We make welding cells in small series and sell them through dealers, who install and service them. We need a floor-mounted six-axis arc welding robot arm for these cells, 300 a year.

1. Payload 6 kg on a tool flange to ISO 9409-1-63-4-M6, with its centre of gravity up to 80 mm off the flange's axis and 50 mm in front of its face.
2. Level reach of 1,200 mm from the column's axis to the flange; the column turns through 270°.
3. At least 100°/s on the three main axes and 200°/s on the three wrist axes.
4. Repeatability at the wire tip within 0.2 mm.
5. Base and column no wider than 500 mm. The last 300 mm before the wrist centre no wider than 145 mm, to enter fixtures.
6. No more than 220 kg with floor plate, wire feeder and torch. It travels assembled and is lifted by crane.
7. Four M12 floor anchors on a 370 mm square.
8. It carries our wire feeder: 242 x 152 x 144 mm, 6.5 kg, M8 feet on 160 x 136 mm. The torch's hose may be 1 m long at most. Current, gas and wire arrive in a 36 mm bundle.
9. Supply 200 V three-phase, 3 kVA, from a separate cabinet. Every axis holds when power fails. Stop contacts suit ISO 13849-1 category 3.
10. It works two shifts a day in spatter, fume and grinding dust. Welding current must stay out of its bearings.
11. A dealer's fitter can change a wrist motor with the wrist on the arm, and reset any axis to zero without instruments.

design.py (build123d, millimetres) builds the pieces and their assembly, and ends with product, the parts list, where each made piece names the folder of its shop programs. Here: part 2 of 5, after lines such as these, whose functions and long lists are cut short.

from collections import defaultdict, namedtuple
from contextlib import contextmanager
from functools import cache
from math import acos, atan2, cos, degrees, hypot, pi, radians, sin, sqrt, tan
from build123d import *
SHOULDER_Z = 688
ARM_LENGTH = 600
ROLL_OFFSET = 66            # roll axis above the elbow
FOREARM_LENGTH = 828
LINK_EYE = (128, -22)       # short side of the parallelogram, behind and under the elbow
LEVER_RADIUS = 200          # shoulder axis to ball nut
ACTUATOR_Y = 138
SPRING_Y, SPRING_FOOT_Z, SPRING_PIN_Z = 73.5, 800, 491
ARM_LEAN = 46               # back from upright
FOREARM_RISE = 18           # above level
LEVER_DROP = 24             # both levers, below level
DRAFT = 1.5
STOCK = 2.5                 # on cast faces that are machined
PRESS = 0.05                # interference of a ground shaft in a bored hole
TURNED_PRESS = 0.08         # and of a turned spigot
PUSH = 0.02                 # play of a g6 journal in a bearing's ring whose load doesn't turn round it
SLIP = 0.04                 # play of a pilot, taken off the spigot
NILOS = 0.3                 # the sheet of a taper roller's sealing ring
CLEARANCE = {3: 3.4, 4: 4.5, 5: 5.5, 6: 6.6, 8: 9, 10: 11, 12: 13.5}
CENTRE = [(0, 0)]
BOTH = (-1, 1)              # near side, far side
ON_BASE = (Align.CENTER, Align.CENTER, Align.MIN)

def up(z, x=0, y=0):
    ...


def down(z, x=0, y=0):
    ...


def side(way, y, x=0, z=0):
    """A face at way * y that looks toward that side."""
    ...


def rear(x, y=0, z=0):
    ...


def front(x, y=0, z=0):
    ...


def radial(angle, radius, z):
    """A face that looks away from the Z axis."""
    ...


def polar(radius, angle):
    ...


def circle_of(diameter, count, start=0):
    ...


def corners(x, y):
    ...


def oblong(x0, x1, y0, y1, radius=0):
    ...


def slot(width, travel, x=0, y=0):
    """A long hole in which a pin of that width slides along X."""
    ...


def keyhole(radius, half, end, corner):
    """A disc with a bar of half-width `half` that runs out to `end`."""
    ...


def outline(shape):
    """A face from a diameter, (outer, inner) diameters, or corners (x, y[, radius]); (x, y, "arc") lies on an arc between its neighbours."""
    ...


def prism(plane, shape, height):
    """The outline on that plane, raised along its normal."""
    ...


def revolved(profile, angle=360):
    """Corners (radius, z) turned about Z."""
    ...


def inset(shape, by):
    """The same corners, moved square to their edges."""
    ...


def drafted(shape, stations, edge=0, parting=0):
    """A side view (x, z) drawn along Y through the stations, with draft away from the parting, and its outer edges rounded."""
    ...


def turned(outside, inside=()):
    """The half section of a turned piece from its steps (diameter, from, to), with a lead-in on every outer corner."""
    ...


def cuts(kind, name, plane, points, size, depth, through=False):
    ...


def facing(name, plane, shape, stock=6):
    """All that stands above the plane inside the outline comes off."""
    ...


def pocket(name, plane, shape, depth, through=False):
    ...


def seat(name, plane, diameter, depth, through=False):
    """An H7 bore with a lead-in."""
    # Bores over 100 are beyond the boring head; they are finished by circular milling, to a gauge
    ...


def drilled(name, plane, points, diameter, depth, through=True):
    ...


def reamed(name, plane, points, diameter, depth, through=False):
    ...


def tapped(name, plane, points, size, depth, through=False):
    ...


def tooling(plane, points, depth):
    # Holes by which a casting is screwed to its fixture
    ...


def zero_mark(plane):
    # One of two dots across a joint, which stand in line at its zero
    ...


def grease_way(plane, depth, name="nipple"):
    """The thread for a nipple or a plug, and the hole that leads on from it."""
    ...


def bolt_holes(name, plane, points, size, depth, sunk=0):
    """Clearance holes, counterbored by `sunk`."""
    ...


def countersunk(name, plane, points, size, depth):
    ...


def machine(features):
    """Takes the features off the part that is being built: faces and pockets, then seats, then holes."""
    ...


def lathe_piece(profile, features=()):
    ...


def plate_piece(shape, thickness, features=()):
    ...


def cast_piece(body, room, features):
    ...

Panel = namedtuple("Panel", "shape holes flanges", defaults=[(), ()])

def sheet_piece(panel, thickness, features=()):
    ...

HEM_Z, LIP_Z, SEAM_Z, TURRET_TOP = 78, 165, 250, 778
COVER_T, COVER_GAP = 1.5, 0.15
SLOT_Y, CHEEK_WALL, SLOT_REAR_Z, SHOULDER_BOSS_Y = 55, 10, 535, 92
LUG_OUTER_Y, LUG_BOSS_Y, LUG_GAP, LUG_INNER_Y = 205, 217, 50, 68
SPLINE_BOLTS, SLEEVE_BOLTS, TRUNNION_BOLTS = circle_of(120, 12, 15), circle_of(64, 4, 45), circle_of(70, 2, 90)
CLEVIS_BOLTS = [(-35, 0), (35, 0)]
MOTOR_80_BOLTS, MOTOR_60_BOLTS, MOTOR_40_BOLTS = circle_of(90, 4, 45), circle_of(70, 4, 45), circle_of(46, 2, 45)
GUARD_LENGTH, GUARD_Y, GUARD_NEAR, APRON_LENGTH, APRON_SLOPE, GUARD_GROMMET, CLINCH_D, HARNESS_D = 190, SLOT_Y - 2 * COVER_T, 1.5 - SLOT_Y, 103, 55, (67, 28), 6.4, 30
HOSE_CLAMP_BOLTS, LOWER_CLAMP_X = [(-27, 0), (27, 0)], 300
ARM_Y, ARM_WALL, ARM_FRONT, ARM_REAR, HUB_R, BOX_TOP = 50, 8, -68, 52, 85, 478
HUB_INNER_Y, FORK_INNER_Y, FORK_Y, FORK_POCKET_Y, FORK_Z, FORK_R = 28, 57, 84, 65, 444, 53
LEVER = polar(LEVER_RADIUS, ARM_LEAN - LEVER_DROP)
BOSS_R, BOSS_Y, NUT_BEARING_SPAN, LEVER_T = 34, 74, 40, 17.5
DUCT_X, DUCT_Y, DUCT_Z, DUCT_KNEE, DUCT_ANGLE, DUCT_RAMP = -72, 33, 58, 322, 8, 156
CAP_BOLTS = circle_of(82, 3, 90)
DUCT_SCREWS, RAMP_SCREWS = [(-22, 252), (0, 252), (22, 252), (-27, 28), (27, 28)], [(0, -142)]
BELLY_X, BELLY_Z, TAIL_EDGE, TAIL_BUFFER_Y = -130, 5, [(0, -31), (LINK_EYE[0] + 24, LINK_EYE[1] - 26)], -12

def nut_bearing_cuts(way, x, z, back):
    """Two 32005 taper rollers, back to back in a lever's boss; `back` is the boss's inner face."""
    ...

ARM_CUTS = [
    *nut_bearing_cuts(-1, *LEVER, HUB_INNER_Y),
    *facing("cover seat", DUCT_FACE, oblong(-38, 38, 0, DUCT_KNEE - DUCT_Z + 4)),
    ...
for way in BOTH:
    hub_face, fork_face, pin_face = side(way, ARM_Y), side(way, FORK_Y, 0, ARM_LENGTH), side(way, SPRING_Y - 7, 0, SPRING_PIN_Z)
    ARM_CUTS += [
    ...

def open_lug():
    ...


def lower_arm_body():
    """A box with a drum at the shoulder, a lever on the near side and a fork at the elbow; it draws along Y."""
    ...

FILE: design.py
@cache
def lower_arm_room():
    # The core is open at the rear of the drum for the crank, and under the front cover and at the top for harness and link
    inner_y = ARM_Y - ARM_WALL
    with BuildPart() as room:
        add(drafted(oblong(ARM_FRONT + ARM_WALL, ARM_REAR - ARM_WALL, 0, BOX_TOP - ARM_WALL - 1, 6), (-inner_y + 0.5, 0, inner_y - 0.5), 4))
        add(drafted(2 * (HUB_R - ARM_WALL), (-inner_y, 0, inner_y)))
        add(drafted([(0, 0), (-82, -80), (-20, -115), (110, -80), (110, 150), (30, 150)], (-ARM_Y + 14.5, 0, ARM_Y - 14.5)))
        add(drafted([(-120, 100), (-40, 100), (-40, 440), (-120, 440)], (-20, 0, 20)))
        add(drafted(oblong(-28, ARM_REAR + 18, BOX_TOP - 30, BOX_TOP + 40, 5), (-36, 0, 36)))
        add(open_lug(), mode=Mode.SUBTRACT)
        for way in BOTH:
            with Locations(side(way, HUB_INNER_Y)):
                Cone(43, 45, 20, align=ON_BASE, mode=Mode.SUBTRACT)
        add(drafted(57, (-ARM_Y - 18, 0, ARM_Y + 18)))
    return [room.part, drafted(50, (-FORK_Y - 18, 0, FORK_Y + 18)).moved(Pos(0, 0, ARM_LENGTH)), drafted(38, (-BOSS_Y - 18, 0)).moved(Pos(LEVER[0], 0, LEVER[1]))]


def make_lower_arm():
    return cast_piece(lower_arm_body(), lower_arm_room(), ARM_CUTS)


# The harness cover lies in XY with x across and y down the arm, from the knee.
DUCT_SETBACK = 2 * COVER_T * tan(radians(DUCT_ANGLE / 2))
ARM_COVER = Panel(oblong(-DUCT_Y, DUCT_Y, DUCT_SETBACK, DUCT_KNEE - DUCT_Z), [(x, y, CLEARANCE[4]) for x, y in DUCT_SCREWS],
                  [((-DUCT_Y, DUCT_SETBACK), (DUCT_Y, DUCT_SETBACK), DUCT_ANGLE, Panel(oblong(0, 2 * DUCT_Y, 0, DUCT_RAMP), [(DUCT_Y - x, -y - DUCT_SETBACK, CLEARANCE[4]) for x, y in RAMP_SCREWS]))])


def make_arm_cover():
    return sheet_piece(ARM_COVER, COVER_T)


# Shoulder and elbow pivots
# Shims under caps and pin washers set the preload at the elbow and the nut pins; they are drawn as part of the spacers and pins
# Both shafts are ground to h5, and push into their bores and rings by hand; a sealing ring beside each taper roller keeps its grease in.
SHOULDER_SHAFT_HALF = SHOULDER_BOSS_Y - 1
SHOULDER_SHAFT = turned([(40, -SHOULDER_SHAFT_HALF, SHOULDER_SHAFT_HALF)])
SHOULDER_SHAFT_CUTS = [*tapped("end screw", up(SHOULDER_SHAFT_HALF), CENTRE, 10, 18), *tapped("end screw", down(-SHOULDER_SHAFT_HALF), CENTRE, 10, 18)]
# The shoulder shaft is a tie rod with room at both ends: its M10 screws, at 30 N m, clamp sleeves, cones and spacers into one solid stack.
# Shims, picked in steps of 0.05 at a trial fit, fill the gaps under the sleeves' flanges; they centre the arm and change no preload.
SHIM_T, END_ROOM, SLEEVE_D = 1, 1, 78
SLEEVE_Y = SHOULDER_BOSS_Y + SHIM_T
SLEEVE_END, SLEEVE_FLOOR = ARM_Y + NILOS - SLEEVE_Y, SHOULDER_SHAFT_HALF + END_ROOM - SLEEVE_Y
SHOULDER_SLEEVE = turned([(50 - SLIP, SLEEVE_END, 0), (SLEEVE_D, 0, 8)], [(40 + SLIP, SLEEVE_END, SLEEVE_FLOOR), (11, SLEEVE_FLOOR, 8)])
SHOULDER_SLEEVE_CUTS = bolt_holes("screws", up(8), SLEEVE_BOLTS, 6, 8)
SLEEVE_SHIM, SLEEVE_SHIM_CUTS = (SLEEVE_D, 50.5), bolt_holes("screws", up(SHIM_T), SLEEVE_BOLTS, 6, SHIM_T)
# Each pair of taper rollers has its own setting. The crank's spacer is ground first, to 0.03 under the measured gap between its cones;
# then the two shoulder spacers, to 0.03 under the gap that the crank's clamped cones leave between the arm's.
# At the small end of a 32008 cone, all that is over 46 across keeps 4 away, for the cage.
CRANK_Y, EYE_Y, ABUTMENT, CAGE_ROOM = 25, 54, 46, 4
SPACER_END, CRANK_SPACER_Y = ARM_Y - 19 - CRANK_Y, CRANK_Y - 19
SHOULDER_SPACER = turned([(ABUTMENT - 1, NILOS, SPACER_END)], [(40.2, NILOS, SPACER_END)])
# The collar centres this spacer in the crank until the shaft comes.
CRANK_COLLAR_Y = CRANK_SPACER_Y - CAGE_ROOM
CRANK_SPACER = turned([(ABUTMENT, -CRANK_SPACER_Y, -CRANK_COLLAR_Y), (60.6, -CRANK_COLLAR_Y, CRANK_COLLAR_Y), (ABUTMENT, CRANK_COLLAR_Y, CRANK_SPACER_Y)], [(40.2, -CRANK_SPACER_Y, CRANK_SPACER_Y)])
ELBOW_D, ELBOW_HALF, ELBOW_FLAT, ELBOW_SCREW_Y = 30, 76, 14, 38
ELBOW_SHAFT = turned([(ELBOW_D, -ELBOW_HALF, ELBOW_HALF)])
ELBOW_SHAFT_CUTS = [*tapped("thread for the puller", up(ELBOW_HALF), CENTRE, 10, 18),
                    *[c for w in BOTH for c in facing("flat", side(-1, ELBOW_FLAT, 0, w * ELBOW_SCREW_Y), oblong(-14, 14, -6, 6, 4), 2)]]
ELBOW_SPACER = turned([(37, 0, 5 - NILOS)], [(30.2, 0, 5 - NILOS)])
ELBOW_CAP = turned([(55 - SLIP, -8, 0), (102, 0, 4)], [(47, -8, -3)])
ELBOW_CAP_CUTS = countersunk("screws", up(4), CAP_BOLTS, 5, 4)


def make_shoulder_shaft():
    return lathe_piece(SHOULDER_SHAFT, SHOULDER_SHAFT_CUTS)


def make_shoulder_sleeve():
    return lathe_piece(SHOULDER_SLEEVE, SHOULDER_SLEEVE_CUTS)


def make_shoulder_spacer():
    return lathe_piece(SHOULDER_SPACER)


def make_crank_spacer():
    return lathe_piece(CRANK_SPACER)


def make_sleeve_shim():
    return plate_piece(SLEEVE_SHIM, SHIM_T, SLEEVE_SHIM_CUTS)


def make_elbow_shaft():
    return lathe_piece(ELBOW_SHAFT, ELBOW_SHAFT_CUTS)


def make_elbow_spacer():
    return lathe_piece(ELBOW_SPACER)


def make_elbow_cap():
    return lathe_piece(ELBOW_CAP, ELBOW_CAP_CUTS)


# ================================================================ crank and rear link: X toward the link's pin
CRANK_NUT = polar(LEVER_RADIUS, FOREARM_RISE - LEVER_DROP)
CRANK_PARTING, LUG_T = -12, 24
# Both lugs are spot-faced behind, so that the link pins end short of their washers on every casting
LUG_FACED_T = 22
LINK_WASHER_SEAT = facing("washer seat", side(-1, LUG_FACED_T, *LINK_EYE), 36, 5)
# The screw pushes beside the web, which is deep against that twist.
CRANK_WEB = [(6, -42), (LINK_EYE[0], LINK_EYE[1] - 48, 60), (CRANK_NUT[0] + 6, CRANK_NUT[1] - 32), (CRANK_NUT[0] + 8, CRANK_NUT[1] + 31), (LINK_EYE[0], LINK_EYE[1] + 56, 60), (6, 42)]
CRANK_TOOLING = [(60, 8), (60, -14), (80, -6)]
CRANK_CUTS = [
    *[c for w in BOTH for c in facing("hub face", side(w, CRANK_Y), 92) + seat("hub bearing", side(w, CRANK_Y), 68, 19)],
    *pocket("hub passage", side(1, CRANK_Y - 19), 61, 2 * CRANK_Y - 38, True),
    *facing("link face", side(1, 0, *LINK_EYE), 66),
    *seat("link pin bore", side(1, 0, *LINK_EYE), 25, LUG_T, True),
    *LINK_WASHER_SEAT,
    *tooling(side(1, STOCK - 0.5), [(x, -z) for x, z in CRANK_TOOLING], LUG_T + STOCK - 0.5),
    *nut_bearing_cuts(1, *CRANK_NUT, -LUG_T),
]


@cache
def crank_body():
    with BuildPart() as body:
        add(drafted(88, (-CRANK_Y - STOCK, CRANK_PARTING, CRANK_Y + STOCK), parting=CRANK_PARTING))
        add(drafted(CRANK_WEB, (-LUG_T, CRANK_PARTING, STOCK - 0.5), parting=CRANK_PARTING))
        add(drafted(2 * BOSS_R, (-LUG_T, CRANK_PARTING, BOSS_Y + STOCK), parting=CRANK_PARTING).moved(Pos(CRANK_NUT[0], 0, CRANK_NUT[1])))
    return body.part


@cache
def crank_room():
    return drafted(57, (-CRANK_Y - 20, CRANK_PARTING, CRANK_Y + 20), parting=CRANK_PARTING)


def make_crank():
    return cast_piece(crank_body(), crank_room(), CRANK_CUTS)


LINK_T, LINK_EYE_R, LINK_HALF, LINK_GAP = 15, 34, 10, 5
# Each eye holds a sealed 6205, which stands a little proud toward its lug
LINK_BEARING_D, LINK_BEARING_W, LINK_BORE_DEPTH = 52, 15, 13
LINK_SHOULDER_T, LINK_SHOULDER_Y = LINK_T - LINK_BORE_DEPTH, LINK_GAP + LINK_BORE_DEPTH
LINK_SPACER_T = LINK_SHOULDER_Y - LINK_BEARING_W
LINK_ROOT = sqrt(LINK_EYE_R ** 2 - LINK_HALF ** 2)
LINK_OUTLINE = [(-LINK_HALF, LINK_ROOT), (0, -LINK_EYE_R, "arc"), (LINK_HALF, LINK_ROOT), (LINK_HALF, ARM_LENGTH - LINK_ROOT), (0, ARM_LENGTH + LINK_EYE_R, "arc"), (-LINK_HALF, ARM_LENGTH - LINK_ROOT)]
LINK_TOOLING = [(0, y) for y in (60, 130, ARM_LENGTH - 130, ARM_LENGTH - 60)]
LINK_CUTS = [*[c for y in (0, ARM_LENGTH) for c in seat("bearing", up(LINK_T, 0, y), LINK_BEARING_D, LINK_BORE_DEPTH) + pocket("passage", up(LINK_SHOULDER_T, 0, y), 45, LINK_SHOULDER_T, True)],
             *tooling(up(LINK_T), LINK_TOOLING, LINK_T)]
LINK_SPACER = turned([(31, 0, LINK_SPACER_T)], [(25.2, 0, LINK_SPACER_T)])
LINK_HEAD_Y = LINK_GAP + LINK_T + 0.5       # the pin's wide head keeps the link on its bearing
LINK_PIN = turned([(25 - SLIP, -LUG_FACED_T + 0.5, LINK_SPACER_T - 1), (25, LINK_SPACER_T - 1, LINK_SHOULDER_Y), (31, LINK_SHOULDER_Y, LINK_HEAD_Y), (50, LINK_HEAD_Y, LINK_HEAD_Y + 3)])
LINK_PIN_CUTS = tapped("end screw", down(-LUG_FACED_T + 0.5), CENTRE, 8, 16)
PIN_WASHER = turned([(31, 0, 5.5)])
PIN_WASHER_CUTS = countersunk("screw", up(5.5), CENTRE, 8, 5.5)


def make_rear_link():
    return plate_piece(LINK_OUTLINE, LINK_T, LINK_CUTS)


def make_link_pin():
    return lathe_piece(LINK_PIN, LINK_PIN_CUTS)


def make_link_spacer():
    return lathe_piece(LINK_SPACER)


def make_pin_washer():
    return lathe_piece(PIN_WASHER, PIN_WASHER_CUTS)


# ================================================================ actuators: Z along the screw from the trunnion axis, X toward the spine
HOUSING_Y, HOUSING_TOP, MOTOR_Z, SPINE_X, SPINE_T, SPINE_Y, SPINE_FOOT, SPINE_TOP = 48, 32, -118, 62, 22, 28, -92, 536
TOP_PLATE_T, TOP_PLATE_R, CUFF_D, RETAINER_FLANGE, RETAINER_H = 12, 44, 70, 10, 18
RETAINER_BOLTS, NUT_BOLTS = circle_of(58, 4, 45), circle_of(51, 4, 45) + circle_of(51, 2)
SPINE_BOLTS = [(y, z) for y in (-15, 15) for z in (-76, 4)]
# A dowel and a diamond pin stand the spine on its pad, within 0.4 at the top. The head floats 1 each way on its screws until
# the nut, run up to it, has brought the top bearing into line
SPINE_DOWELS, HEAD_FLOAT, HEAD_GRIP = [(0, -82), (0, 14)], 1, 4.4
SPINE_END_BOLTS = [(SPINE_X + SPINE_T / 2, y) for y in (-16, 16)]
COUPLING_SCREWS_Z, COUPLING_SCREW_Y = (-59, -95), 14
KEY_HOLE_D, KEY_HOLE_SEATS = 10, [front(-38, COUPLING_SCREW_Y, z) for z in COUPLING_SCREWS_Z]       # plugged once the coupling is tight
THRUST_W, THRUST_SPIGOT, NIP = 28, 3, 0.5       # the retainer's spigot clamps the outer rings, and its flange stands off by the nip
THRUST_Z = HOUSING_TOP - THRUST_SPIGOT - THRUST_W
SWITCH_ZS, SWITCH_BOLTS, SPINE_RECESS = (133, 483.5), [(0, -11), (0, 11)], 12
# At each end of the stroke the ramp has taken up 0.6 of a roller's pre-travel; the switch opens 2 further on, at 1.8
SCREW_HOUSING_CUTS = [      # seats and screws
    *facing("top", up(HOUSING_TOP), 110),
    *seat("thrust bearings", up(HOUSING_TOP), 47, HOUSING_TOP - THRUST_Z),
    *pocket("locknut passage", up(THRUST_Z), 41, 11, True),
    *tapped("retainer screws", up(HOUSING_TOP), RETAINER_BOLTS, 5, 11),
    *facing("motor flange", down(MOTOR_Z), 150),
    *seat("motor spigot", down(MOTOR_Z), 70, 4),
    *tapped("motor screws", down(MOTOR_Z), MOTOR_80_BOLTS, 6, 10),
    *facing("spine pad", rear(SPINE_X), oblong(-42, 42, -100, 40, 10)),
    *tapped("spine screws", rear(SPINE_X), SPINE_BOLTS, 8, 16),
    *reamed("spine dowels", rear(SPINE_X), SPINE_DOWELS, 6, 9),
    *[c for face in KEY_HOLE_SEATS for c in drilled("key holes for the coupling", face.offset(10), CENTRE, KEY_HOLE_D, 29) + cuts("counterbore", "plug seats", face.offset(20), CENTRE, KEY_HOLE_D + 4, 20)],
    *[c for w in BOTH for c in facing("trunnion boss", side(w, HOUSING_Y), 72) + seat("trunnion bearing", side(w, HOUSING_Y), 42, 12) + pocket("relief", side(w, HOUSING_Y - 12), 34, 1.5)],
]


@cache
def screw_housing_body():
    with BuildPart() as body:
        add(revolved([(0, MOTOR_Z - 5), (64, MOTOR_Z - 5), (64, MOTOR_Z + 13, 4), (47, MOTOR_Z + 17, 8), (42, -40), (42, HOUSING_TOP + 5), (0, HOUSING_TOP + 5)]))
        add(drafted(oblong(-80, 80, MOTOR_Z - 3.5, HOUSING_TOP + 3), (-70, 0, 70)), mode=Mode.INTERSECT)
        add(drafted(60, (-HOUSING_Y - STOCK, 0, HOUSING_Y + STOCK)))
        add(drafted([(20, SPINE_FOOT + 2), (SPINE_X + STOCK, SPINE_FOOT + 2, 3), (SPINE_X + STOCK, -60, 3), (48, -56, 4), (48, -16, 4), (SPINE_X + STOCK, -12, 3), (SPINE_X + STOCK, 22, 3), (20, 22)], (-SPINE_Y, 0, SPINE_Y)))
    return body.part


@cache
def screw_housing_room():
    return revolved([(0, MOTOR_Z - 32), (31, MOTOR_Z - 30), (31, MOTOR_Z + 10), (27, -40), (26, -12), (18, -6), (18, HOUSING_TOP + 28), (0, HOUSING_TOP + 29)])


def make_screw_housing():
    return cast_piece(screw_housing_body(), screw_housing_room(), SCREW_HOUSING_CUTS)


SPINE_CUTS = [*bolt_holes("housing screws", rear(SPINE_X + SPINE_T), SPINE_BOLTS, 8, SPINE_T, 9),
              *reamed("dowels", front(SPINE_X), [(y, -z) for y, z in SPINE_DOWELS], 6, 9),
              *pocket("recess", front(SPINE_X), oblong(-SPINE_Y + 6, SPINE_Y - 6, -SPINE_TOP + 30, -45, 9), SPINE_RECESS),
              *[c for z in SWITCH_ZS for c in tapped("switch screws", front(SPINE_X + SPINE_RECESS, 0, z), SWITCH_BOLTS, 3, SPINE_T - SPINE_RECESS, True)],
              *tapped("top plate screws", up(SPINE_TOP), SPINE_END_BOLTS, 6, 14)]


def make_spine():
    with BuildPart() as spine:
        with BuildSketch(up(SPINE_FOOT, SPINE_X + SPINE_T / 2)):
            Rectangle(SPINE_T, 2 * SPINE_Y)
        extrude(amount=SPINE_TOP - SPINE_FOOT)
        machine(SPINE_CUTS)
    return spine.part


TOP_PLATE = keyhole(TOP_PLATE_R, SPINE_Y, SPINE_X + SPINE_T, 2)
CARRIER_HALF, CARRIER_NECK, CARRIER_FLAT, CARRIER_D = 28, 8, 50, 106
TOP_PLATE_CUTS = [*seat("cap pilot", up(TOP_PLATE_T), 52, TOP_PLATE_T, True), *drilled("spine screws", up(TOP_PLATE_T), SPINE_END_BOLTS, 6 + 2 * HEAD_FLOAT, TOP_PLATE_T),
                  *cuts("counterbore", "spine screws", up(TOP_PLATE_T), SPINE_END_BOLTS, 12 + 2 * HEAD_FLOAT, TOP_PLATE_T - HEAD_GRIP)]
# The cap is pressed in from below, and its flange takes the upper boot's cuff
TOP_CAP = turned([(CUFF_D, -TOP_PLATE_T - CARRIER_NECK, -TOP_PLATE_T), (52 + TURNED_PRESS, -TOP_PLATE_T, 0), (51.4, 0, 26)],
                 [(40, -TOP_PLATE_T - CARRIER_NECK, 0), (35, 0, 12), (28, 12, 18)])
# A lip seal on the screw's collar shuts the boots off from the thrust bearings, whose own seals keep their grease
SCREW_SEAL_Z, SCREW_SEAL_W = 1, 7
RETAINER = turned([(47 - SLIP, -THRUST_SPIGOT, NIP), (84, NIP, RETAINER_FLANGE), (CUFF_D, RETAINER_FLANGE, RETAINER_H)],
                  [(40, -THRUST_SPIGOT, SCREW_SEAL_Z + SCREW_SEAL_W), (35, SCREW_SEAL_Z + SCREW_SEAL_W, RETAINER_H)])
RETAINER_CUTS = bolt_holes("screws", up(RETAINER_H), RETAINER_BOLTS, 5, RETAINER_H - NIP, 6)
CAM_HALF, CAM_FOOT_D = 23.5, 101        # ramps of 30 degrees push the switches' rollers in by 2.5
# The nut hangs in a gimbal: the carrier turns on its pin in the lever, and the cradle rocks in the carrier on two needle cups square to that pin,
# so a lever's twist (the crank's is 3.6 mrad at the peak; the gap allows 30) puts no moment through the balls. Each cup bears 1.9 kN at the peak, of 6 static
CRADLE_X, CRADLE_Y, CRADLE_HALF, CRADLE_GAP, NUT_D, NECK_BORE = 30, 26, 24, 1, 40, 66
JOURNAL_D, NEEDLE_CUP_D, NEEDLE_CUP_W, NEEDLE_CUP_FLOOR, GIMBAL_SEAT_D, GIMBAL_HEAD_X = 12, 16, 10, 1.5, 16, 49
CRADLE = oblong(-CRADLE_X, CRADLE_X, -CRADLE_Y, CRADLE_Y, 20)
NUT_GREASE = tapped("nipple", side(-1, CRADLE_Y, 0, CRADLE_HALF), CENTRE, 6, CRADLE_Y - NUT_D / 2 + 0.5, True)
CRADLE_CUTS = [*seat("nut bore", down(0), NUT_D, 2 * CRADLE_HALF, True), *tapped("nut screws", down(0), NUT_BOLTS, 6, 11), *NUT_GREASE,
               *reamed("needle cups", rear(CRADLE_X, 0, CRADLE_HALF), CENTRE, NEEDLE_CUP_D, 2 * CRADLE_X, True)]
CARRIER_END, WAIST_HALF = CARRIER_HALF + CARRIER_NECK, CRADLE_HALF - CRADLE_GAP
NUT_CARRIER = turned([(CUFF_D, -CARRIER_END, -CARRIER_HALF), (CAM_FOOT_D, -CARRIER_HALF, -CARRIER_HALF), (CARRIER_D, -CAM_HALF, CAM_HALF),
                      (CAM_FOOT_D, CARRIER_HALF, CARRIER_HALF), (CUFF_D, CARRIER_HALF, CARRIER_END)],
                     [(NECK_BORE, -CARRIER_END, -WAIST_HALF), (2 * CRADLE_Y, -WAIST_HALF, WAIST_HALF), (NECK_BORE, WAIST_HALF, CARRIER_END)])
# Air passes round the cradle from one boot to the other; the little that is left over goes through a filter plug, which is pulled to reach the nipple
BREATHER_D, BREATHER_SEAT = 16, side(-1, CARRIER_FLAT)
NUT_CARRIER_CUTS = [*pocket("cradle room", down(-WAIST_HALF), inset(CRADLE, -CRADLE_GAP), 2 * WAIST_HALF, True),
                    *facing("pin face", side(1, CARRIER_FLAT), oblong(-30, 30, -40, 40, 10), 4), *seat("pin bore", side(1, CARRIER_FLAT), 28, CARRIER_FLAT - CRADLE_Y, True),
                    *reamed("gimbal pins", rear(CARRIER_D / 2), CENTRE, GIMBAL_SEAT_D, CARRIER_D, True),
                    *[c for a in (0, 180) for c in cuts("counterbore", "gimbal pins", radial(a, CARRIER_D / 2, 0), CENTRE, GIMBAL_SEAT_D + 5, CARRIER_D / 2 - GIMBAL_HEAD_X)],
                    *drilled("breather", BREATHER_SEAT.offset(3), CENTRE, BREATHER_D, CARRIER_D / 2 - CRADLE_Y), *cuts("counterbore", "breather", BREATHER_SEAT.offset(3), CENTRE, BREATHER_D + 5, 3)]
# The journals are ground to k5, which leaves the needles next to no play; their tips stand 0.1 off the cups' floors.
JOURNAL_TIP, JOURNAL_ROOT = CRADLE_X - NEEDLE_CUP_W + NEEDLE_CUP_FLOOR + 0.1, CRADLE_X + CRADLE_GAP
GIMBAL_PIN = turned([(JOURNAL_D, JOURNAL_TIP, JOURNAL_ROOT), (GIMBAL_SEAT_D + 0.035, JOURNAL_ROOT, GIMBAL_HEAD_X), (GIMBAL_SEAT_D + 4, GIMBAL_HEAD_X, GIMBAL_HEAD_X + 3)])
GIMBAL_PIN_CUTS = tapped("thread for the puller", up(GIMBAL_HEAD_X + 3), CENTRE, 6, 9)
NUT_PIN_COLLAR = ACTUATOR_Y - CARRIER_FLAT - BOSS_Y - NILOS
NUT_PIN_END = NUT_PIN_COLLAR + NUT_BEARING_SPAN + 2 * NILOS
# Both cones slide onto the pin by hand; its end screw clamps them between collar and washer, which sets their preload
NUT_PIN = turned([(28 + PRESS, CRADLE_Y + CRADLE_GAP - CARRIER_FLAT, 0), (40, 0, NUT_PIN_COLLAR - 2), (31, NUT_PIN_COLLAR - 2, NUT_PIN_COLLAR), (25 - PUSH, NUT_PIN_COLLAR, NUT_PIN_END)])
NUT_PIN_CUTS = tapped("end screw", up(NUT_PIN_END), CENTRE, 8, 16)
TRUNNION_REACH = ACTUATOR_Y + HOUSING_Y - LUG_BOSS_Y
# Cap and pin slide into their bearings by hand, and hold the screw housing between their shoulders
TRUNNION_CAP = turned([(20 - PUSH, TRUNNION_REACH - 12, TRUNNION_REACH), (26, TRUNNION_REACH, TRUNNION_REACH + 2), (50 - SLIP, TRUNNION_REACH + 2, 0), (88, 0, 5)])
TRUNNION_CAP_CUTS = countersunk("screws", up(5), TRUNNION_BOLTS, 6, 5)
TRUNNION_PIN_END = LUG_INNER_Y - ACTUATOR_Y + HOUSING_Y
TRUNNION_PIN = turned([(25 - SLIP, TRUNNION_PIN_END, 0), (20 - PUSH, 0, 12)])
TRUNNION_PIN_CUTS = tapped("thread for the puller", down(TRUNNION_PIN_END), CENTRE, 8, 12)


def make_top_plate():
    return plate_piece(TOP_PLATE, TOP_PLATE_T, TOP_PLATE_CUTS)


def make_top_cap():
    return lathe_piece(TOP_CAP)


def make_retainer():
    return lathe_piece(RETAINER, RETAINER_CUTS)


def make_nut_carrier():
    return lathe_piece(NUT_CARRIER, NUT_CARRIER_CUTS)


def make_nut_cradle():
    return plate_piece(CRADLE, 2 * CRADLE_HALF, CRADLE_CUTS)


def make_gimbal_pin():
    return lathe_piece(GIMBAL_PIN, GIMBAL_PIN_CUTS)


def make_nut_pin():
    return lathe_piece(NUT_PIN, NUT_PIN_CUTS)


def make_trunnion_cap():
    return lathe_piece(TRUNNION_CAP, TRUNNION_CAP_CUTS)


def make_trunnion_pin():
    return lathe_piece(TRUNNION_PIN, TRUNNION_PIN_CUTS)


# ================================================================ balancing springs: Z from the lower pin to the upper
SPRING_HEAD = Vector(SPRING_PIN_Z * sin(radians(ARM_LEAN)), 0, SHOULDER_Z + SPRING_PIN_Z * cos(radians(ARM_LEAN)))
SPRING_SPAN = hypot(SPRING_HEAD.X, SPRING_HEAD.Z - SPRING_FOOT_Z)
SPRING_LEAN = degrees(atan2(SPRING_HEAD.X, SPRING_HEAD.Z - SPRING_FOOT_Z))
# The coil is close-wound from valve spring wire with initial tension, and its working turns stay open with the arm upright
COIL_D, COIL_WIRE, COIL_TURNS, COIL_START, COIL_END = 38, 6, 31, 70, 72
# Three close turns at each end of the coil are screwed onto a plug on the rod, whose pitch is the wire
PLUG_D, PLUG, RUN_OUT = 29.3, 3 * COIL_WIRE, 9
COIL_LENGTH, COIL_FREE = SPRING_SPAN - COIL_START - COIL_END, COIL_TURNS * COIL_WIRE + 2 * PLUG

LOWER_PLUG, UPPER_PLUG = (COIL_START + PLUG, COIL_START), (-COIL_END - PLUG, -COIL_END)
EYE_T, BUSH_WALL, GUIDE_BUSH, UPPER_ROD_END = 12, 1, 25, -200       # both eyes and the guide have PTFE-lined bushes
LOWER_ROD = turned([(22, -11.5, COIL_START - RUN_OUT), (PLUG_D, COIL_START - RUN_OUT, LOWER_PLUG[0]), (12 - SLIP, LOWER_PLUG[0], 262)])
LOWER_ROD_CUTS = [*[c for w in BOTH for c in facing("eye flat", side(w, EYE_T / 2), oblong(-22, 22, -30, 30, 8))], *reamed("eye", side(1, EYE_T / 2), CENTRE, 12 + 2 * BUSH_WALL, EYE_T, True)]
UPPER_ROD = turned([(20, UPPER_ROD_END, UPPER_PLUG[0]), (PLUG_D, UPPER_PLUG[0], RUN_OUT - COIL_END), (34, RUN_OUT - COIL_END, 19)], [(12 + 2 * BUSH_WALL, UPPER_ROD_END, -104)])
UPPER_ROD_CUTS = [*[c for w in BOTH for c in facing("eye flat", side(w, EYE_T / 2), oblong(-28, 28, -56, 56, 8), 12)], *reamed("eye", side(1, EYE_T / 2), CENTRE, 16 + 2 * BUSH_WALL, EYE_T, True)]
CLEVIS_H, CLEVIS_FOOT, CLEVIS_Y, CLEVIS_GAP = SPRING_FOOT_Z - TURRET_TOP, 6, 17, 6.5
CLEVIS_VIEW = [(-46, -CLEVIS_H), (46, -CLEVIS_H), (46, CLEVIS_FOOT - CLEVIS_H), (17, CLEVIS_FOOT - CLEVIS_H, 8.5), (17, 17, 17), (-17, 17, 17), (-17, CLEVIS_FOOT - CLEVIS_H, 8.5), (-46, CLEVIS_FOOT - CLEVIS_H)]
CLEVIS_SET_SCREW = tapped("set screw", Plane((0, 17, (CLEVIS_Y - CLEVIS_GAP) / 2), (1, 0, 0), (0, 1, 0)), CENTRE, 5, 11.6, True)
CLEVIS_CUTS = [*CLEVIS_SET_SCREW, *pocket("slot", Plane((0, 17, CLEVIS_Y), (1, 0, 0), (0, 1, 0)), oblong(-32, 32, -CLEVIS_GAP, CLEVIS_GAP, 5), 17 + CLEVIS_H - CLEVIS_FOOT - 0.5),
               *reamed("pin bore", up(2 * CLEVIS_Y), CENTRE, 12, 2 * CLEVIS_Y, True),
               *countersunk("screws", Plane((0, CLEVIS_FOOT - CLEVIS_H, CLEVIS_Y), (1, 0, 0), (0, 1, 0)), CLEVIS_BOLTS, 8, CLEVIS_FOOT)]
CLEVIS_PIN = turned([(12 - SLIP, -2 * CLEVIS_Y, 0), (22, 0, 2)])
SPRING_PIN = turned([(16 - SLIP, -6, EYE_T + 2), (40, EYE_T + 2, EYE_T + 8)], [(9, -6, EYE_T + 8)])


def make_lower_spring_rod():
    return lathe_piece(LOWER_ROD, LOWER_ROD_CUTS)


def make_upper_spring_rod():
    return lathe_piece(UPPER_ROD, UPPER_ROD_CUTS)


def make_spring_clevis():
    return plate_piece(CLEVIS_VIEW, 2 * CLEVIS_Y, CLEVIS_CUTS)


def make_clevis_pin():
    return lathe_piece(CLEVIS_PIN)


def make_spring_pin():
    return lathe_piece(SPRING_PIN)


# ================================================================ forearm housing: from the elbow axis, X to the rear
NOSE_X, CASE_X, CASE_END = -204, 12, 88
CASE_Y, CASE_Z, CASE_TOP, CASE_R = 54, 10, 180, 30
LEDGE_X, LEDGE_Z = 26, 23       # the back of the elbow eye, under the gear case
MODULE, GEAR_TEETH, PINION_TEETH, BACKLASH = 2, 40, 30, 0.1
DRIVE_Z = ROLL_OFFSET + MODULE * (GEAR_TEETH + PINION_TEETH) // 2
CASE_BOLTS = [(w * y, z) for w in BOTH for y, z in ((41, 32), (44, 140))]
CASE_DOWELS = [(-44, 104), (44, 104)]
POST_X, POST_Z, PLATFORM_Z, REAR_PAD_X = -186, 130, 186, -62
POST_BOLTS, PAD_BOLTS = [(0, -27), (0, 27)], [(0, -18), (0, 18)]
FOREARM_PLUG = Plane(Location(rear(0, 0, ROLL_OFFSET)) * Location(radial(146, 62, -137)) * Rot(13, 7, 0))
MESH_GREASE = grease_way(side(1, CASE_Y, -1, DRIVE_Z - 20), 28)       # onto the middle of the pinion's teeth, just before the mesh
TAIL_TOOLING = [(50, -14), (78, -17)]
# A wall stands before the gears and closes all round the tube's rear bearing; the core passes it by a window above
GEAR_WALL_FRONT, GEAR_WALL_X, GEAR_WALL_WINDOW_R, REAR_BEARING_X = -32, -12, 24, -27
ROLL_FRONT, ROLL_REAR = front(NOSE_X, 0, ROLL_OFFSET), rear(CASE_X, 0, ROLL_OFFSET)


def ridged(x, width, z0, z1, radius):
    """A rounded section across X, with a ridge of draft along the parting at its top and bottom."""
    fall = width / 2 * tan(radians(DRAFT))
    half = [(0, z0), (width / 2, z0 + fall, radius), (width / 2, z1 - fall, radius), (0, z1)]
    return (rear(x) * outline([*half, *((-y, z, r) for y, z, r in half[2:0:-1])])).outer_wire()


def lofted(rows):
    """A limb through rows (x, width, bottom, top, corner radius)."""
    return Solid.make_loft([ridged(*row) for row in rows], ruled=True)


def eased(first, last, count=5):
    """Rows that blend one section into another."""
    shares = [(k / count, (1 - cos(pi * k / count)) / 2) for k in range(count + 1)]
    return [(first[0] + (last[0] - first[0]) * run, *(a + (b - a) * share for a, b in zip(first[1:], last[1:]))) for run, share in shares]


FOREARM_CUTS = [
    *facing("nose", ROLL_FRONT, 160),
    *seat("front bearing and seal", ROLL_FRONT, 100, 21),
    *facing("case joint", rear(CASE_X), oblong(-70, 70, LEDGE_Z, 195, 10), LEDGE_X - CASE_X + 2),
    *seat("rear bearing", rear(GEAR_WALL_X, 0, ROLL_OFFSET), 72, GEAR_WALL_X - REAR_BEARING_X),
    *pocket("tube passage", rear(REAR_BEARING_X, 0, ROLL_OFFSET), 66, REAR_BEARING_X - GEAR_WALL_FRONT, True),
    *tapped("case screws", rear(CASE_X), CASE_BOLTS, 6, 14),
    *reamed("case dowels", rear(CASE_X), CASE_DOWELS, 6, 9),
    *[c for w in BOTH for c in facing("eye", side(w, EYE_Y), 88, 4)],
    *seat("elbow bore", side(-1, EYE_Y), ELBOW_D, 2 * EYE_Y, True),
    *tapped("shaft set screws", down(-32), [(0, w * ELBOW_SCREW_Y) for w in BOTH], 8, 32 - ELBOW_FLAT, True),        # they press the shaft the way that the load does
    *facing("tail face", side(1, 0, *LINK_EYE), 72),
    *seat("link pin bore", side(1, 0, *LINK_EYE), 25, LUG_T, True),
    *LINK_WASHER_SEAT,
    *tooling(side(-1, LUG_T), TAIL_TOOLING, LUG_T + STOCK),
    *facing("post pad", up(POST_Z, POST_X), oblong(-32, 30, -56, 56, 10)),
    *tapped("post screws", up(POST_Z, POST_X), POST_BOLTS, 8, 12),
    *facing("platform pad", up(PLATFORM_Z, REAR_PAD_X), oblong(-40, 40, -46, 46, 10)),
    *tapped("platform screws", up(PLATFORM_Z, REAR_PAD_X), PAD_BOLTS, 8, 13),
    *tapped("buffer stud", down(BELLY_Z, BELLY_X), CENTRE, 6, 16, True),
    *MESH_GREASE,
    *tapped("plug", FOREARM_PLUG, CENTRE, 8, 17, True),
    *zero_mark(side(-1, CASE_Y, 0, FORK_R + 8)),        # over the fork's dot when the forearm is square to the arm
    *zero_mark(down(ROLL_OFFSET - 58, NOSE_X + 6)),
]


@cache
def forearm_body():
    """A round nose that swells into the gear box, with the elbow eye and the tail for the link; it draws along Y."""
    nose = (-158, 114, ROLL_OFFSET - 58, ROLL_OFFSET + 58, 55)
    box = (-50, 2 * CASE_Y, CASE_Z, CASE_TOP, CASE_R)
    with BuildPart() as body:
        add(lofted([(NOSE_X - 5, *nose[1:]), *eased(nose, box), (CASE_X + 5, *box[1:])]))
        add(drafted(oblong(NOSE_X - 5, POST_X + 18, ROLL_OFFSET + 20, POST_Z + STOCK, 4), (-42, 0, 42)))
        add(drafted(oblong(NOSE_X - 3.5, CASE_X + 3.5, -50, 250), (-70, 0, 70)), mode=Mode.INTERSECT)
        add(drafted([(-34, -32, 30), (LEDGE_X, -32, 26), (LEDGE_X, LEDGE_Z + 4), (-34, LEDGE_Z + 4)], (-EYE_Y - STOCK, 0, EYE_Y + STOCK)))
        add(drafted(oblong(BELLY_X - 17, BELLY_X + 17, BELLY_Z, BELLY_Z + 12, 2), (-16, 0, 16)))
        add(drafted([TAIL_EDGE[0], (*TAIL_EDGE[1], 22), (LINK_EYE[0] + 24, LINK_EYE[1] + 22, 22), (0, CASE_Z - 1)], (-LUG_T, 0, STOCK)))
        add(drafted(oblong(REAR_PAD_X - 24, REAR_PAD_X + 24, 150, PLATFORM_Z + STOCK, 4), (-32, 0, 32)))
    return body.part


@cache
def forearm_room():
    # The core: the tube's room, the hollow hump and the two gears' room
    with BuildPart() as room:
        add(revolved([(0, NOSE_X - 40), (46, NOSE_X - 38), (46, -120), (43, -60), (43, GEAR_WALL_FRONT, 4), (30, GEAR_WALL_FRONT), (30, GEAR_WALL_X), (43.5, GEAR_WALL_X),
                      (43.5, CASE_X + 38), (0, CASE_X + 40)]).moved(Location(rear(0, 0, ROLL_OFFSET))))
        add(lofted([(-128, 56, 80, 116, 16), (-92, 84, 62, 150, 28), (-60, 92, 62, 165, 26), (GEAR_WALL_FRONT, 92, 62, 170, 24)]))
        add(revolved([(0, GEAR_WALL_FRONT - 2), (GEAR_WALL_WINDOW_R, GEAR_WALL_FRONT - 2), (GEAR_WALL_WINDOW_R, GEAR_WALL_X), (35, GEAR_WALL_X, 3),
                      (35, CASE_X + 38), (0, CASE_X + 39)]).moved(Location(rear(0, 0, DRIVE_Z))))
    return room.part


def make_forearm_housing():
    return cast_piece(forearm_body(), forearm_room(), FOREARM_CUTS)


# The gear case carries the roll drive; Z runs to the rear from its joint with the housing, Y up from the elbow axis.
CASE_LENGTH = CASE_END - CASE_X
CASE_OUTLINE = oblong(-CASE_Y, CASE_Y, CASE_Z, CASE_TOP, CASE_R)
CASE_BOTTOM = side(-1, -CASE_Z)
ROLL_SPLINE_Z, ROLL_SPLINE_BOLTS, ROLL_CUP_BOLTS = 52, circle_of(54, 6), circle_of(19, 6)
BRACKET_BOLTS = [(w * 36, z) for w in BOTH for z in (52, 84)]
KEEPER_T, KEEPER_BOLTS, ROLL_CUP_PILOT, SIDE_RECESS = 3, circle_of(56, 3), 10, 3
# Fresh grease enters behind the wave generator and crosses the teeth; the old leaves the cup's room by the relief hole, whose plug is taken out for it
ROLL_GREASE = grease_way(rear(CASE_Y - SIDE_RECESS, DRIVE_Z - 14, ROLL_SPLINE_Z + 9), 28)
ROLL_RELIEF = grease_way(rear(CASE_Y - SIDE_RECESS, DRIVE_Z - 14, ROLL_SPLINE_Z - 16), 34, "relief plug")
GEAR_CASE_CUTS = [
    *seat("pinion bearings", down(0, 0, DRIVE_Z), 47, 26),
    *tapped("keeper screws", down(0, 0, DRIVE_Z), KEEPER_BOLTS, 3, 7),
    *reamed("dowels", down(0), [(x, -y) for x, y in CASE_DOWELS], 6, 9),
    *seat("circular spline", up(CASE_LENGTH, 0, DRIVE_Z), 60, CASE_LENGTH - ROLL_SPLINE_Z),
    *pocket("cup room", up(ROLL_SPLINE_Z, 0, DRIVE_Z), 48, ROLL_SPLINE_Z - 30),
    *pocket("shaft passage", up(30, 0, DRIVE_Z), 41, 4, True),
    *pocket("step for the elbow eye", CASE_BOTTOM, oblong(-68, 68, -14, LEDGE_X - CASE_X + 1.5, 10), LEDGE_Z + 0.5 - CASE_Z),
    *pocket("harness room", up(CASE_LENGTH, 0, ROLL_OFFSET - 4), oblong(-28, 28, -32, 28, 16), CASE_LENGTH, True),
    *tapped("circular spline screws", up(ROLL_SPLINE_Z, 0, DRIVE_Z), ROLL_SPLINE_BOLTS, 3, 8),
    *tapped("motor screws", up(CASE_LENGTH, 0, DRIVE_Z), MOTOR_60_BOLTS, 5, 11),
    *bolt_holes("housing screws", up(CASE_LENGTH), CASE_BOLTS, 6, CASE_LENGTH, 28),
    *tapped("bracket screws", up(CASE_LENGTH), BRACKET_BOLTS, 6, 12),
    *pocket("side recess", rear(CASE_Y, 118, CASE_LENGTH / 2), oblong(-26, 26, -28, 28, 6), SIDE_RECESS),
    *pocket("side recess", front(-CASE_Y, 118, CASE_LENGTH / 2), oblong(-26, 26, -28, 28, 6), SIDE_RECESS),
    *ROLL_GREASE,
    *ROLL_RELIEF,
]


def make_gear_case():
    return plate_piece(CASE_OUTLINE, CASE_LENGTH, GEAR_CASE_CUTS)


def tooth_flank(teeth, module, backlash):
    """(radius, half the tooth's angle in degrees) from root to tip, for a pressure angle of 20 degrees."""
    pitch = teeth * module / 2
    base, root, tip = pitch * cos(radians(20)), pitch - 1.25 * module, pitch + module
    def half(r):
        lean = acos(min(base / r, 1))
        return degrees((pi * module / 2 - backlash) / (2 * pitch) + tan(radians(20)) - radians(20) - tan(lean) + lean)
    start = max(base, root)
    return [(r, half(r)) for r in ([root] if root < base else []) + [start, start + 0.4 * (tip - start), tip]]


def spur_outline(teeth):
    flank, points = tooth_flank(teeth, MODULE, BACKLASH), []
    for k in range(teeth):
        for way, run in ((-1, flank), (1, flank[::-1])):
            points += [(*polar(r, 360 * k / teeth + way * a), *(["arc"] if (r, a) == flank[-2] else [])) for r, a in run]
    return points


def spur_piece(profile, teeth, z0, z1, features):
    with BuildPart() as gear:
        add(revolved(profile))
        add(prism(up(z0), MODULE * (teeth + 4), z1 - z0) - prism(up(z0), spur_outline(teeth), z1 - z0), mode=Mode.SUBTRACT)
        machine(features)
    return gear.part


# Roll tube and gears, with Z = the housing's X
# The tube is bolted to the wrist base, not cast with it
TUBE_FLANGE_X, GEAR_X, GEAR_W = NOSE_X - 13, -10, 18
TUBE_BOLTS, GEAR_BOLTS = circle_of(98, 8, 22.5), circle_of(40, 6)
# The gear seats on the tube's end, and its hub pushes the rear bearing's inner ring, which has room to slide, through a shim.
# The shim is picked in steps of 0.05, for a light preload of both bearings
ROLL_SHIM, REAR_JOURNAL_X = (57, 50.2), REAR_BEARING_X - END_ROOM
ROLL_TUBE = turned([(85.9, TUBE_FLANGE_X - 4, TUBE_FLANGE_X), (113, TUBE_FLANGE_X, NOSE_X - 1), (85, NOSE_X - 1, NOSE_X + 11), (80, NOSE_X + 11, NOSE_X + 23), (70, NOSE_X + 23, -110), (56, -110, REAR_JOURNAL_X), (50, REAR_JOURNAL_X, GEAR_X)],
                   [(56, TUBE_FLANGE_X - 4, -120), (30, -120, GEAR_X)])
ROLL_TUBE_CUTS = [*bolt_holes("wrist base screws", up(NOSE_X - 1), TUBE_BOLTS, 5, NOSE_X - 1 - TUBE_FLANGE_X, 5.5), *tapped("gear screws", up(GEAR_X), GEAR_BOLTS, 5, 12),
                  *zero_mark(side(-1, 113 / 2, 0, NOSE_X - 7))]
# The wheel is a scissors gear. Its leaf turns on the gear's ground hub, under a keeper, and six springs of 133 N in the pockets between them
# press the two against opposite flanks of the pinion with 23 N m, more than the drive's rating. So the leaf follows the run-out (0.1 of the 0.2 of backlash)
# and the wear, with no play and no binding; only near the peak torque does it give, until the gear's own flank bears.
# The teeth are hobbed and hardened, but not ground
GEAR_D, LEAF_X, LEAF_HUB, LEAF_PLAY = MODULE * (GEAR_TEETH + 2), GEAR_X + GEAR_W / 2, 48, 0.05
LEAF_KEEPER, LEAF_KEEPER_X, LEAF_KEEPER_T = (54, 30), 4.5, 1.5
LEAF_TURN = degrees((BACKLASH - 0.01) / (MODULE * GEAR_TEETH / 2))
GEAR_SPRING_D, GEAR_SPRING_FREE, GEAR_SPRING_FITTED, GEAR_SPRING_R, GEAR_SPRING_ANGLES = 6, 15, 11.5, 29.5, range(0, 360, 60)
# A pin spanner winds the leaf up, and a rod of 4 through both holds their teeth in line until the pinion is in; it is drawn out through the harness room.
SETTING_HOLES, SPANNER_HOLES = circle_of(63, 2, 90), circle_of(63, 2, 30)


def spring_pockets(way, x):
    """Half of each spring's room, in a face that looks to that way; the spring bears on the end that lies to that way round the axis."""
    end = GEAR_SPRING_FITTED / 2 - radians(LEAF_TURN) * GEAR_SPRING_R
    shape = oblong(*sorted((way * end, way * (end - GEAR_SPRING_FREE - 0.3))), -GEAR_SPRING_D / 2 - 1, GEAR_SPRING_D / 2 + 1, 1.25)
    return [c for a in GEAR_SPRING_ANGLES for c in pocket("spring pocket", Plane((*polar(GEAR_SPRING_R, a), x), (*polar(1, a + 90), 0), (0, 0, way)), shape, GEAR_SPRING_D / 2 + 0.1)]


ROLL_GEAR = turned([(57, GEAR_X - 4, GEAR_X), (GEAR_D, GEAR_X, LEAF_X), (LEAF_HUB - SLIP, LEAF_X, LEAF_KEEPER_X)], [(50 + SLIP, GEAR_X - 4, GEAR_X), (28, GEAR_X, LEAF_KEEPER_X)])
ROLL_GEAR_CUTS = [*bolt_holes("screws", up(LEAF_KEEPER_X), GEAR_BOLTS, 5, LEAF_KEEPER_X - GEAR_X), *spring_pockets(1, LEAF_X), *drilled("setting holes", up(LEAF_X), SETTING_HOLES, 4, GEAR_W / 2)]
GEAR_LEAF = turned([(GEAR_D, LEAF_X + LEAF_PLAY, GEAR_X + GEAR_W)],
                   [(LEAF_HUB, LEAF_X + LEAF_PLAY, LEAF_KEEPER_X - LEAF_PLAY), (LEAF_KEEPER[0] + 1, LEAF_KEEPER_X - LEAF_PLAY, GEAR_X + GEAR_W)])
GEAR_LEAF_CUTS = [*spring_pockets(-1, LEAF_X + LEAF_PLAY), *drilled("setting holes", down(LEAF_X), SETTING_HOLES, 4, GEAR_W / 2), *drilled("spanner holes", down(LEAF_X), SPANNER_HOLES, 5, GEAR_W / 2)]
LEAF_KEEPER_CUTS = bolt_holes("screws", up(LEAF_KEEPER_T), GEAR_BOLTS, 5, LEAF_KEEPER_T)
# The cup sits on the pinion's pilot; its six M5 hold 60 N m, against 34 at the drive's peak.
ROLL_PINION = turned([(MODULE * (PINION_TEETH + 2), GEAR_X, GEAR_X + GEAR_W), (35, GEAR_X + GEAR_W, CASE_X + 2), (30, CASE_X + 2, CASE_X + 26), (ROLL_CUP_PILOT - SLIP / 2, CASE_X + 26, CASE_X + 30)])
ROLL_PINION_CUTS = tapped("cup screws", up(CASE_X + 26), ROLL_CUP_BOLTS, 5, 10)
PINION_SPACER = turned([(47 - 2 * SLIP, 0, 6)], [(41, 0, 6)])
BEARING_KEEPER = turned([(66, -KEEPER_T, 0), (47 - SLIP, 0, 2)], [(41, -KEEPER_T, 2)])
BEARING_KEEPER_CUTS = countersunk("screws", down(-KEEPER_T), KEEPER_BOLTS, 3, KEEPER_T)
# The plate is set with sealant, and its lip seal keeps the reducer's grease out of the motor.
MOTOR_SEAL_D, MOTOR_SEAL_W, MOTOR_SEAL_Z = 22, 4, 3
MOTOR_PLATE = turned([(60 - SLIP, -3, 0), (82, 0, 6)], [(MOTOR_SEAL_D - 3, -3, MOTOR_SEAL_Z - MOTOR_SEAL_W), (MOTOR_SEAL_D, MOTOR_SEAL_Z - MOTOR_SEAL_W, MOTOR_SEAL_Z), (50, MOTOR_SEAL_Z, 6)])
MOTOR_PLATE_CUTS = bolt_holes("motor screws", up(6), MOTOR_60_BOLTS, 5, 6)


def make_roll_tube():
    return lathe_piece(ROLL_TUBE, ROLL_TUBE_CUTS)


def make_roll_shim():
    return plate_piece(ROLL_SHIM, SHIM_T)


def make_roll_gear():
    return spur_piece(ROLL_GEAR, GEAR_TEETH, GEAR_X, LEAF_X, ROLL_GEAR_CUTS)


def make_gear_leaf():
    return spur_piece(GEAR_LEAF, GEAR_TEETH, LEAF_X, GEAR_X + GEAR_W, GEAR_LEAF_CUTS)


def make_leaf_keeper():
    return plate_piece(LEAF_KEEPER, LEAF_KEEPER_T, LEAF_KEEPER_CUTS)


def make_pinion_spacer():
    return lathe_piece(PINION_SPACER)


def make_roll_pinion():
    return spur_piece(ROLL_PINION, PINION_TEETH, GEAR_X, GEAR_X + GEAR_W, ROLL_PINION_CUTS)


def make_bearing_keeper():
    return lathe_piece(BEARING_KEEPER, BEARING_KEEPER_CUTS)


def make_motor_plate():
    return lathe_piece(MOTOR_PLATE, MOTOR_PLATE_CUTS)


# The feeder's platform and post, and the bracket that closes the gear case and holds the welding bundle
PLATFORM_T, FEEDER_X = 15, -156
PLATFORM = oblong(-274, 58, -82, 82, 4)
FEEDER_BOLTS = corners(80, 68)
PLATFORM_CUTS = [*countersunk("post screws", up(PLATFORM_T, POST_X), POST_BOLTS, 8, PLATFORM_T), *countersunk("pad screws", up(PLATFORM_T, REAR_PAD_X), PAD_BOLTS, 8, PLATFORM_T),
                 *drilled("feeder screws", up(PLATFORM_T, FEEDER_X), FEEDER_BOLTS, 9, PLATFORM_T)]
POST_H = PLATFORM_Z - POST_Z
POST = oblong(-17, 17, -41, 41, 3)
POST_CUTS = bolt_holes("screws", up(POST_H), POST_BOLTS, 8, POST_H)
BRACKET_T, BRACKET_HALF, BRACKET_Z, BRACKET_TOP, HARNESS_Y, HARNESS_Z = 5, 52, 24, 93, 8, 56
UPPER_CLAMP = (90, 172)


def gusset(way):
    height = BRACKET_TOP - BRACKET_Z
    def along(z):
        return height - z if way > 0 else z
    shape = [(along(0), 0), (along(height), 0), (along(height), 3), (along(132), 3, 4), (along(110), 110, 8), (along(110), 212, 6), (along(74), 212, 6), (along(74), 84, 8), (along(0), 14)]
    return Panel(shape, [(along(UPPER_CLAMP[0]), UPPER_CLAMP[1] + x, CLEARANCE[6]) for x, _ in HOSE_CLAMP_BOLTS])


HOSE_BRACKET = Panel(oblong(-BRACKET_HALF, BRACKET_HALF, BRACKET_Z, BRACKET_TOP), [*((x, y, CLEARANCE[6]) for x, y in BRACKET_BOLTS), (HARNESS_Y, HARNESS_Z, HARNESS_D)],
                     [((BRACKET_HALF, BRACKET_Z), (BRACKET_HALF, BRACKET_TOP), 90, gusset(1)), ((-BRACKET_HALF, BRACKET_TOP), (-BRACKET_HALF, BRACKET_Z), 90, gusset(-1))])


def make_platform():
    return plate_piece(PLATFORM, PLATFORM_T, PLATFORM_CUTS)


def make_platform_post():
    return plate_piece(POST, POST_H, POST_CUTS)


def make_hose_bracket():
    return sheet_piece(HOSE_BRACKET, BRACKET_T)


# ================================================================ wrist base: from the wrist centre, X to the rear
WRIST_END = FOREARM_LENGTH + TUBE_FLANGE_X
CHEEK_R, GAP_Y, SEAT_Y, RIM_Y, FORK_ROOT = 56, 29, 40, 60, 58
CROSS_X, APEX_Y, GEARBOX_X, GEARBOX_Y, GEARBOX_Z = 195, 4, 34, 32, 22
GEARBOX_ROOM_Y = GEARBOX_Y + 2      # the walls beside the gearbox stay as cast
BELT_COVER_T, BELT_COVER = 3, keyhole(56, 27, CROSS_X + 38, 4)
BELT_COVER_SCREWS = [(84, 0), (CROSS_X + 30, 0), polar(52.4, 150), polar(52.4, -150)]
BELT_COVER_VENT = [(30, 6)]
# The neck ends in a collar: from, to, and its section. Before it, both lower corners are relieved.
NECK_COLLAR_X, NECK_COLLAR = (212, 240), (112, -49, 49, 22)
RELIEF_X, RELIEF_Y, RELIEF_Z = (160, 209), 39, -32
CARRIER_BOLTS, CLAMP_BOLTS, CARTRIDGE_BOLTS = circle_of(90, 6, 30), circle_of(78, 4, 45), circle_of(41, 3, 60)
WRIST_TAKE_UP = 2           # gearbox and cartridges slide so far along the arm, to tension both belts
# The bend motor slides back and drops through the lower hatch. With it out and the jack screw eased, the gearbox swivels
# 30 degrees on its cartridges and lifts the twist motor through the upper hatch
HATCH_HALF, HATCH_OPENING = 31, 26
LOWER_HATCH_Z, LOWER_HATCH, LOWER_HATCH_SCREWS = -50, oblong(282, 528, -HATCH_HALF, HATCH_HALF, 8), [(x, y) for x in (291, 519) for y in (-13, 13)]
UPPER_HATCH_Z, UPPER_HATCH, UPPER_HATCH_SCREWS = 45, oblong(60, 184, -HATCH_HALF, HATCH_HALF, 6), [(66, 0), (177, 0)]
HATCH_T, SADDLE_X, JACK_X, CARTRIDGE_D = 2, 322, CROSS_X + 28, 32
WRIST_BASE_CUTS = [
    *facing("tube joint", rear(WRIST_END), 140),
    *seat("tube pilot", rear(WRIST_END), 86, 5),
    *tapped("tube screws", rear(WRIST_END), TUBE_BOLTS, 5, 11),
    *facing("lower hatch seat", down(LOWER_HATCH_Z), inset(LOWER_HATCH, -4)),
    *tapped("lower hatch screws", down(LOWER_HATCH_Z), LOWER_HATCH_SCREWS, 4, 8, True),
    *facing("upper hatch seat", up(UPPER_HATCH_Z), inset(UPPER_HATCH, -4)),
    *tapped("upper hatch screws", up(UPPER_HATCH_Z), UPPER_HATCH_SCREWS, 4, 8, True),
    *tapped("gearbox jack screw", up(49), [(JACK_X, 0)], 6, 13, True),
    *seat("carrier bore", side(-1, SEAT_Y), 82, SEAT_Y - GAP_Y, True),
    *tapped("carrier screws", side(-1, SEAT_Y), CARRIER_BOLTS, 4, SEAT_Y - GAP_Y, True),
    *seat("far bend bearing", side(1, SEAT_Y), 65, SEAT_Y - GAP_Y, True),
    *tapped("clamp ring screws", side(1, SEAT_Y), CLAMP_BOLTS, 4, SEAT_Y - GAP_Y, True),
    *zero_mark(up(CHEEK_R + 0.7, 0, -GAP_Y - 5)),
]
for way in BOTH:
    WRIST_BASE_CUTS += [
        *facing("cover rim", side(way, RIM_Y), oblong(-70, CROSS_X + 68, -70, 70, 10)),
        *pocket("belt room", side(way, RIM_Y), 98, RIM_Y - SEAT_Y),
        *pocket("cartridge seat", side(way, RIM_Y, CROSS_X), slot(50.4, WRIST_TAKE_UP), RIM_Y - SEAT_Y),
        *pocket("cartridge slot", side(way, SEAT_Y, CROSS_X), slot(CARTRIDGE_D + 0.1, WRIST_TAKE_UP), SEAT_Y - GEARBOX_ROOM_Y, True),
        *tapped("cartridge screws", side(way, SEAT_Y, CROSS_X), CARTRIDGE_BOLTS, 3, SEAT_Y - GEARBOX_ROOM_Y, True),
        *tapped("cover screws", side(way, RIM_Y), BELT_COVER_SCREWS, 3, 8),
        *facing("corner relief", side(way, RELIEF_Y, 0, RELIEF_Z - 11), oblong(*RELIEF_X, -11, 11, 5), 10),
    ]


@cache
def wrist_base_body():
    """A rounded tube with a belt channel on each side, ending in a fork; it draws along Y."""
    middle, neck = (530, 116, -53, 52, 38), (CROSS_X + 34, 94, -48, 48, 26)
    with BuildPart() as body:
        add(lofted([(30, *neck[1:]), *eased(neck, (CROSS_X + 74, *middle[1:]), 3), *eased(middle, (WRIST_END - 14, 114, -58, 58, 55), 4), (WRIST_END + 5, 114, -58, 58, 55)]))
        add(drafted(oblong(0, WRIST_END + 3.5, -80, 80), (-70, 0, 70)), mode=Mode.INTERSECT)
        add(lofted([(x + 5 * way, *NECK_COLLAR) for x, way in zip(NECK_COLLAR_X, BOTH)]) & drafted(oblong(*NECK_COLLAR_X, -80, 80), (-70, 0, 70)))
        add(drafted(oblong(0, CROSS_X + 50, -31, 31, 8), (-RIM_Y - 2, 0, RIM_Y + 2)))
        add(drafted(2 * CHEEK_R + 3, (-RIM_Y - STOCK, 0, RIM_Y + STOCK)))
        for way in BOTH:
            add(drafted(oblong(20, CROSS_X + 21, -23.5, 23.5, 20), (way * (SEAT_Y + 2), way * 70), parting=way * 70), mode=Mode.SUBTRACT)
            add(drafted(94, (way * (SEAT_Y + STOCK), way * 70), parting=way * 70), mode=Mode.SUBTRACT)
            with Locations(side(way, SEAT_Y, BELT_COVER_SCREWS[0][0])):
                Cone(7, 6, RIM_Y + 2 - SEAT_Y, align=ON_BASE)
    return body.part


@cache
def wrist_base_room():
    # The cores: the gap of the fork, and the motors' room with its two hatches
    neck, middle = (CROSS_X + 46, 2 * GEARBOX_ROOM_Y, -40, 40, 5), (530, 102, -45, 45, 31)
    with BuildPart() as room:
        add(lofted([(FORK_ROOT + 5, *neck[1:]), (CROSS_X - 15, *neck[1:]), *eased(neck, (CROSS_X + 82, *middle[1:]), 3), *eased(middle, (WRIST_END - 22, 82, -41.5, 41.5, 39.5), 3), (WRIST_END + 40, 82, -41.5, 41.5, 39.5)]))
        add(drafted(oblong(300, 510, -80, -20), (-HATCH_OPENING, 0, HATCH_OPENING)))
        add(drafted(oblong(71, 171, 20, 75), (-HATCH_OPENING, 0, HATCH_OPENING)))
    gap = drafted(oblong(-85, FORK_ROOT, -80, 80), (-GAP_Y, 0, GAP_Y)).fuse(drafted(60, (-RIM_Y - 15, 0, RIM_Y + 15)))
    return [room.part, gap]


def make_wrist_base():
    return cast_piece(wrist_base_body(), wrist_base_room(), WRIST_BASE_CUTS)


SADDLE_BOLTS = [(0, -9), (0, 9)]
BELT_COVER_CUTS = [*bolt_holes("screws", up(BELT_COVER_T), BELT_COVER_SCREWS, 3, BELT_COVER_T), *drilled("vent", up(BELT_COVER_T), BELT_COVER_VENT, 3, BELT_COVER_T)]
LOWER_HATCH_CUTS = [*bolt_holes("screws", up(HATCH_T), LOWER_HATCH_SCREWS, 4, HATCH_T), *bolt_holes("saddle screws", up(HATCH_T, SADDLE_X, APEX_Y), SADDLE_BOLTS, 4, HATCH_T)]
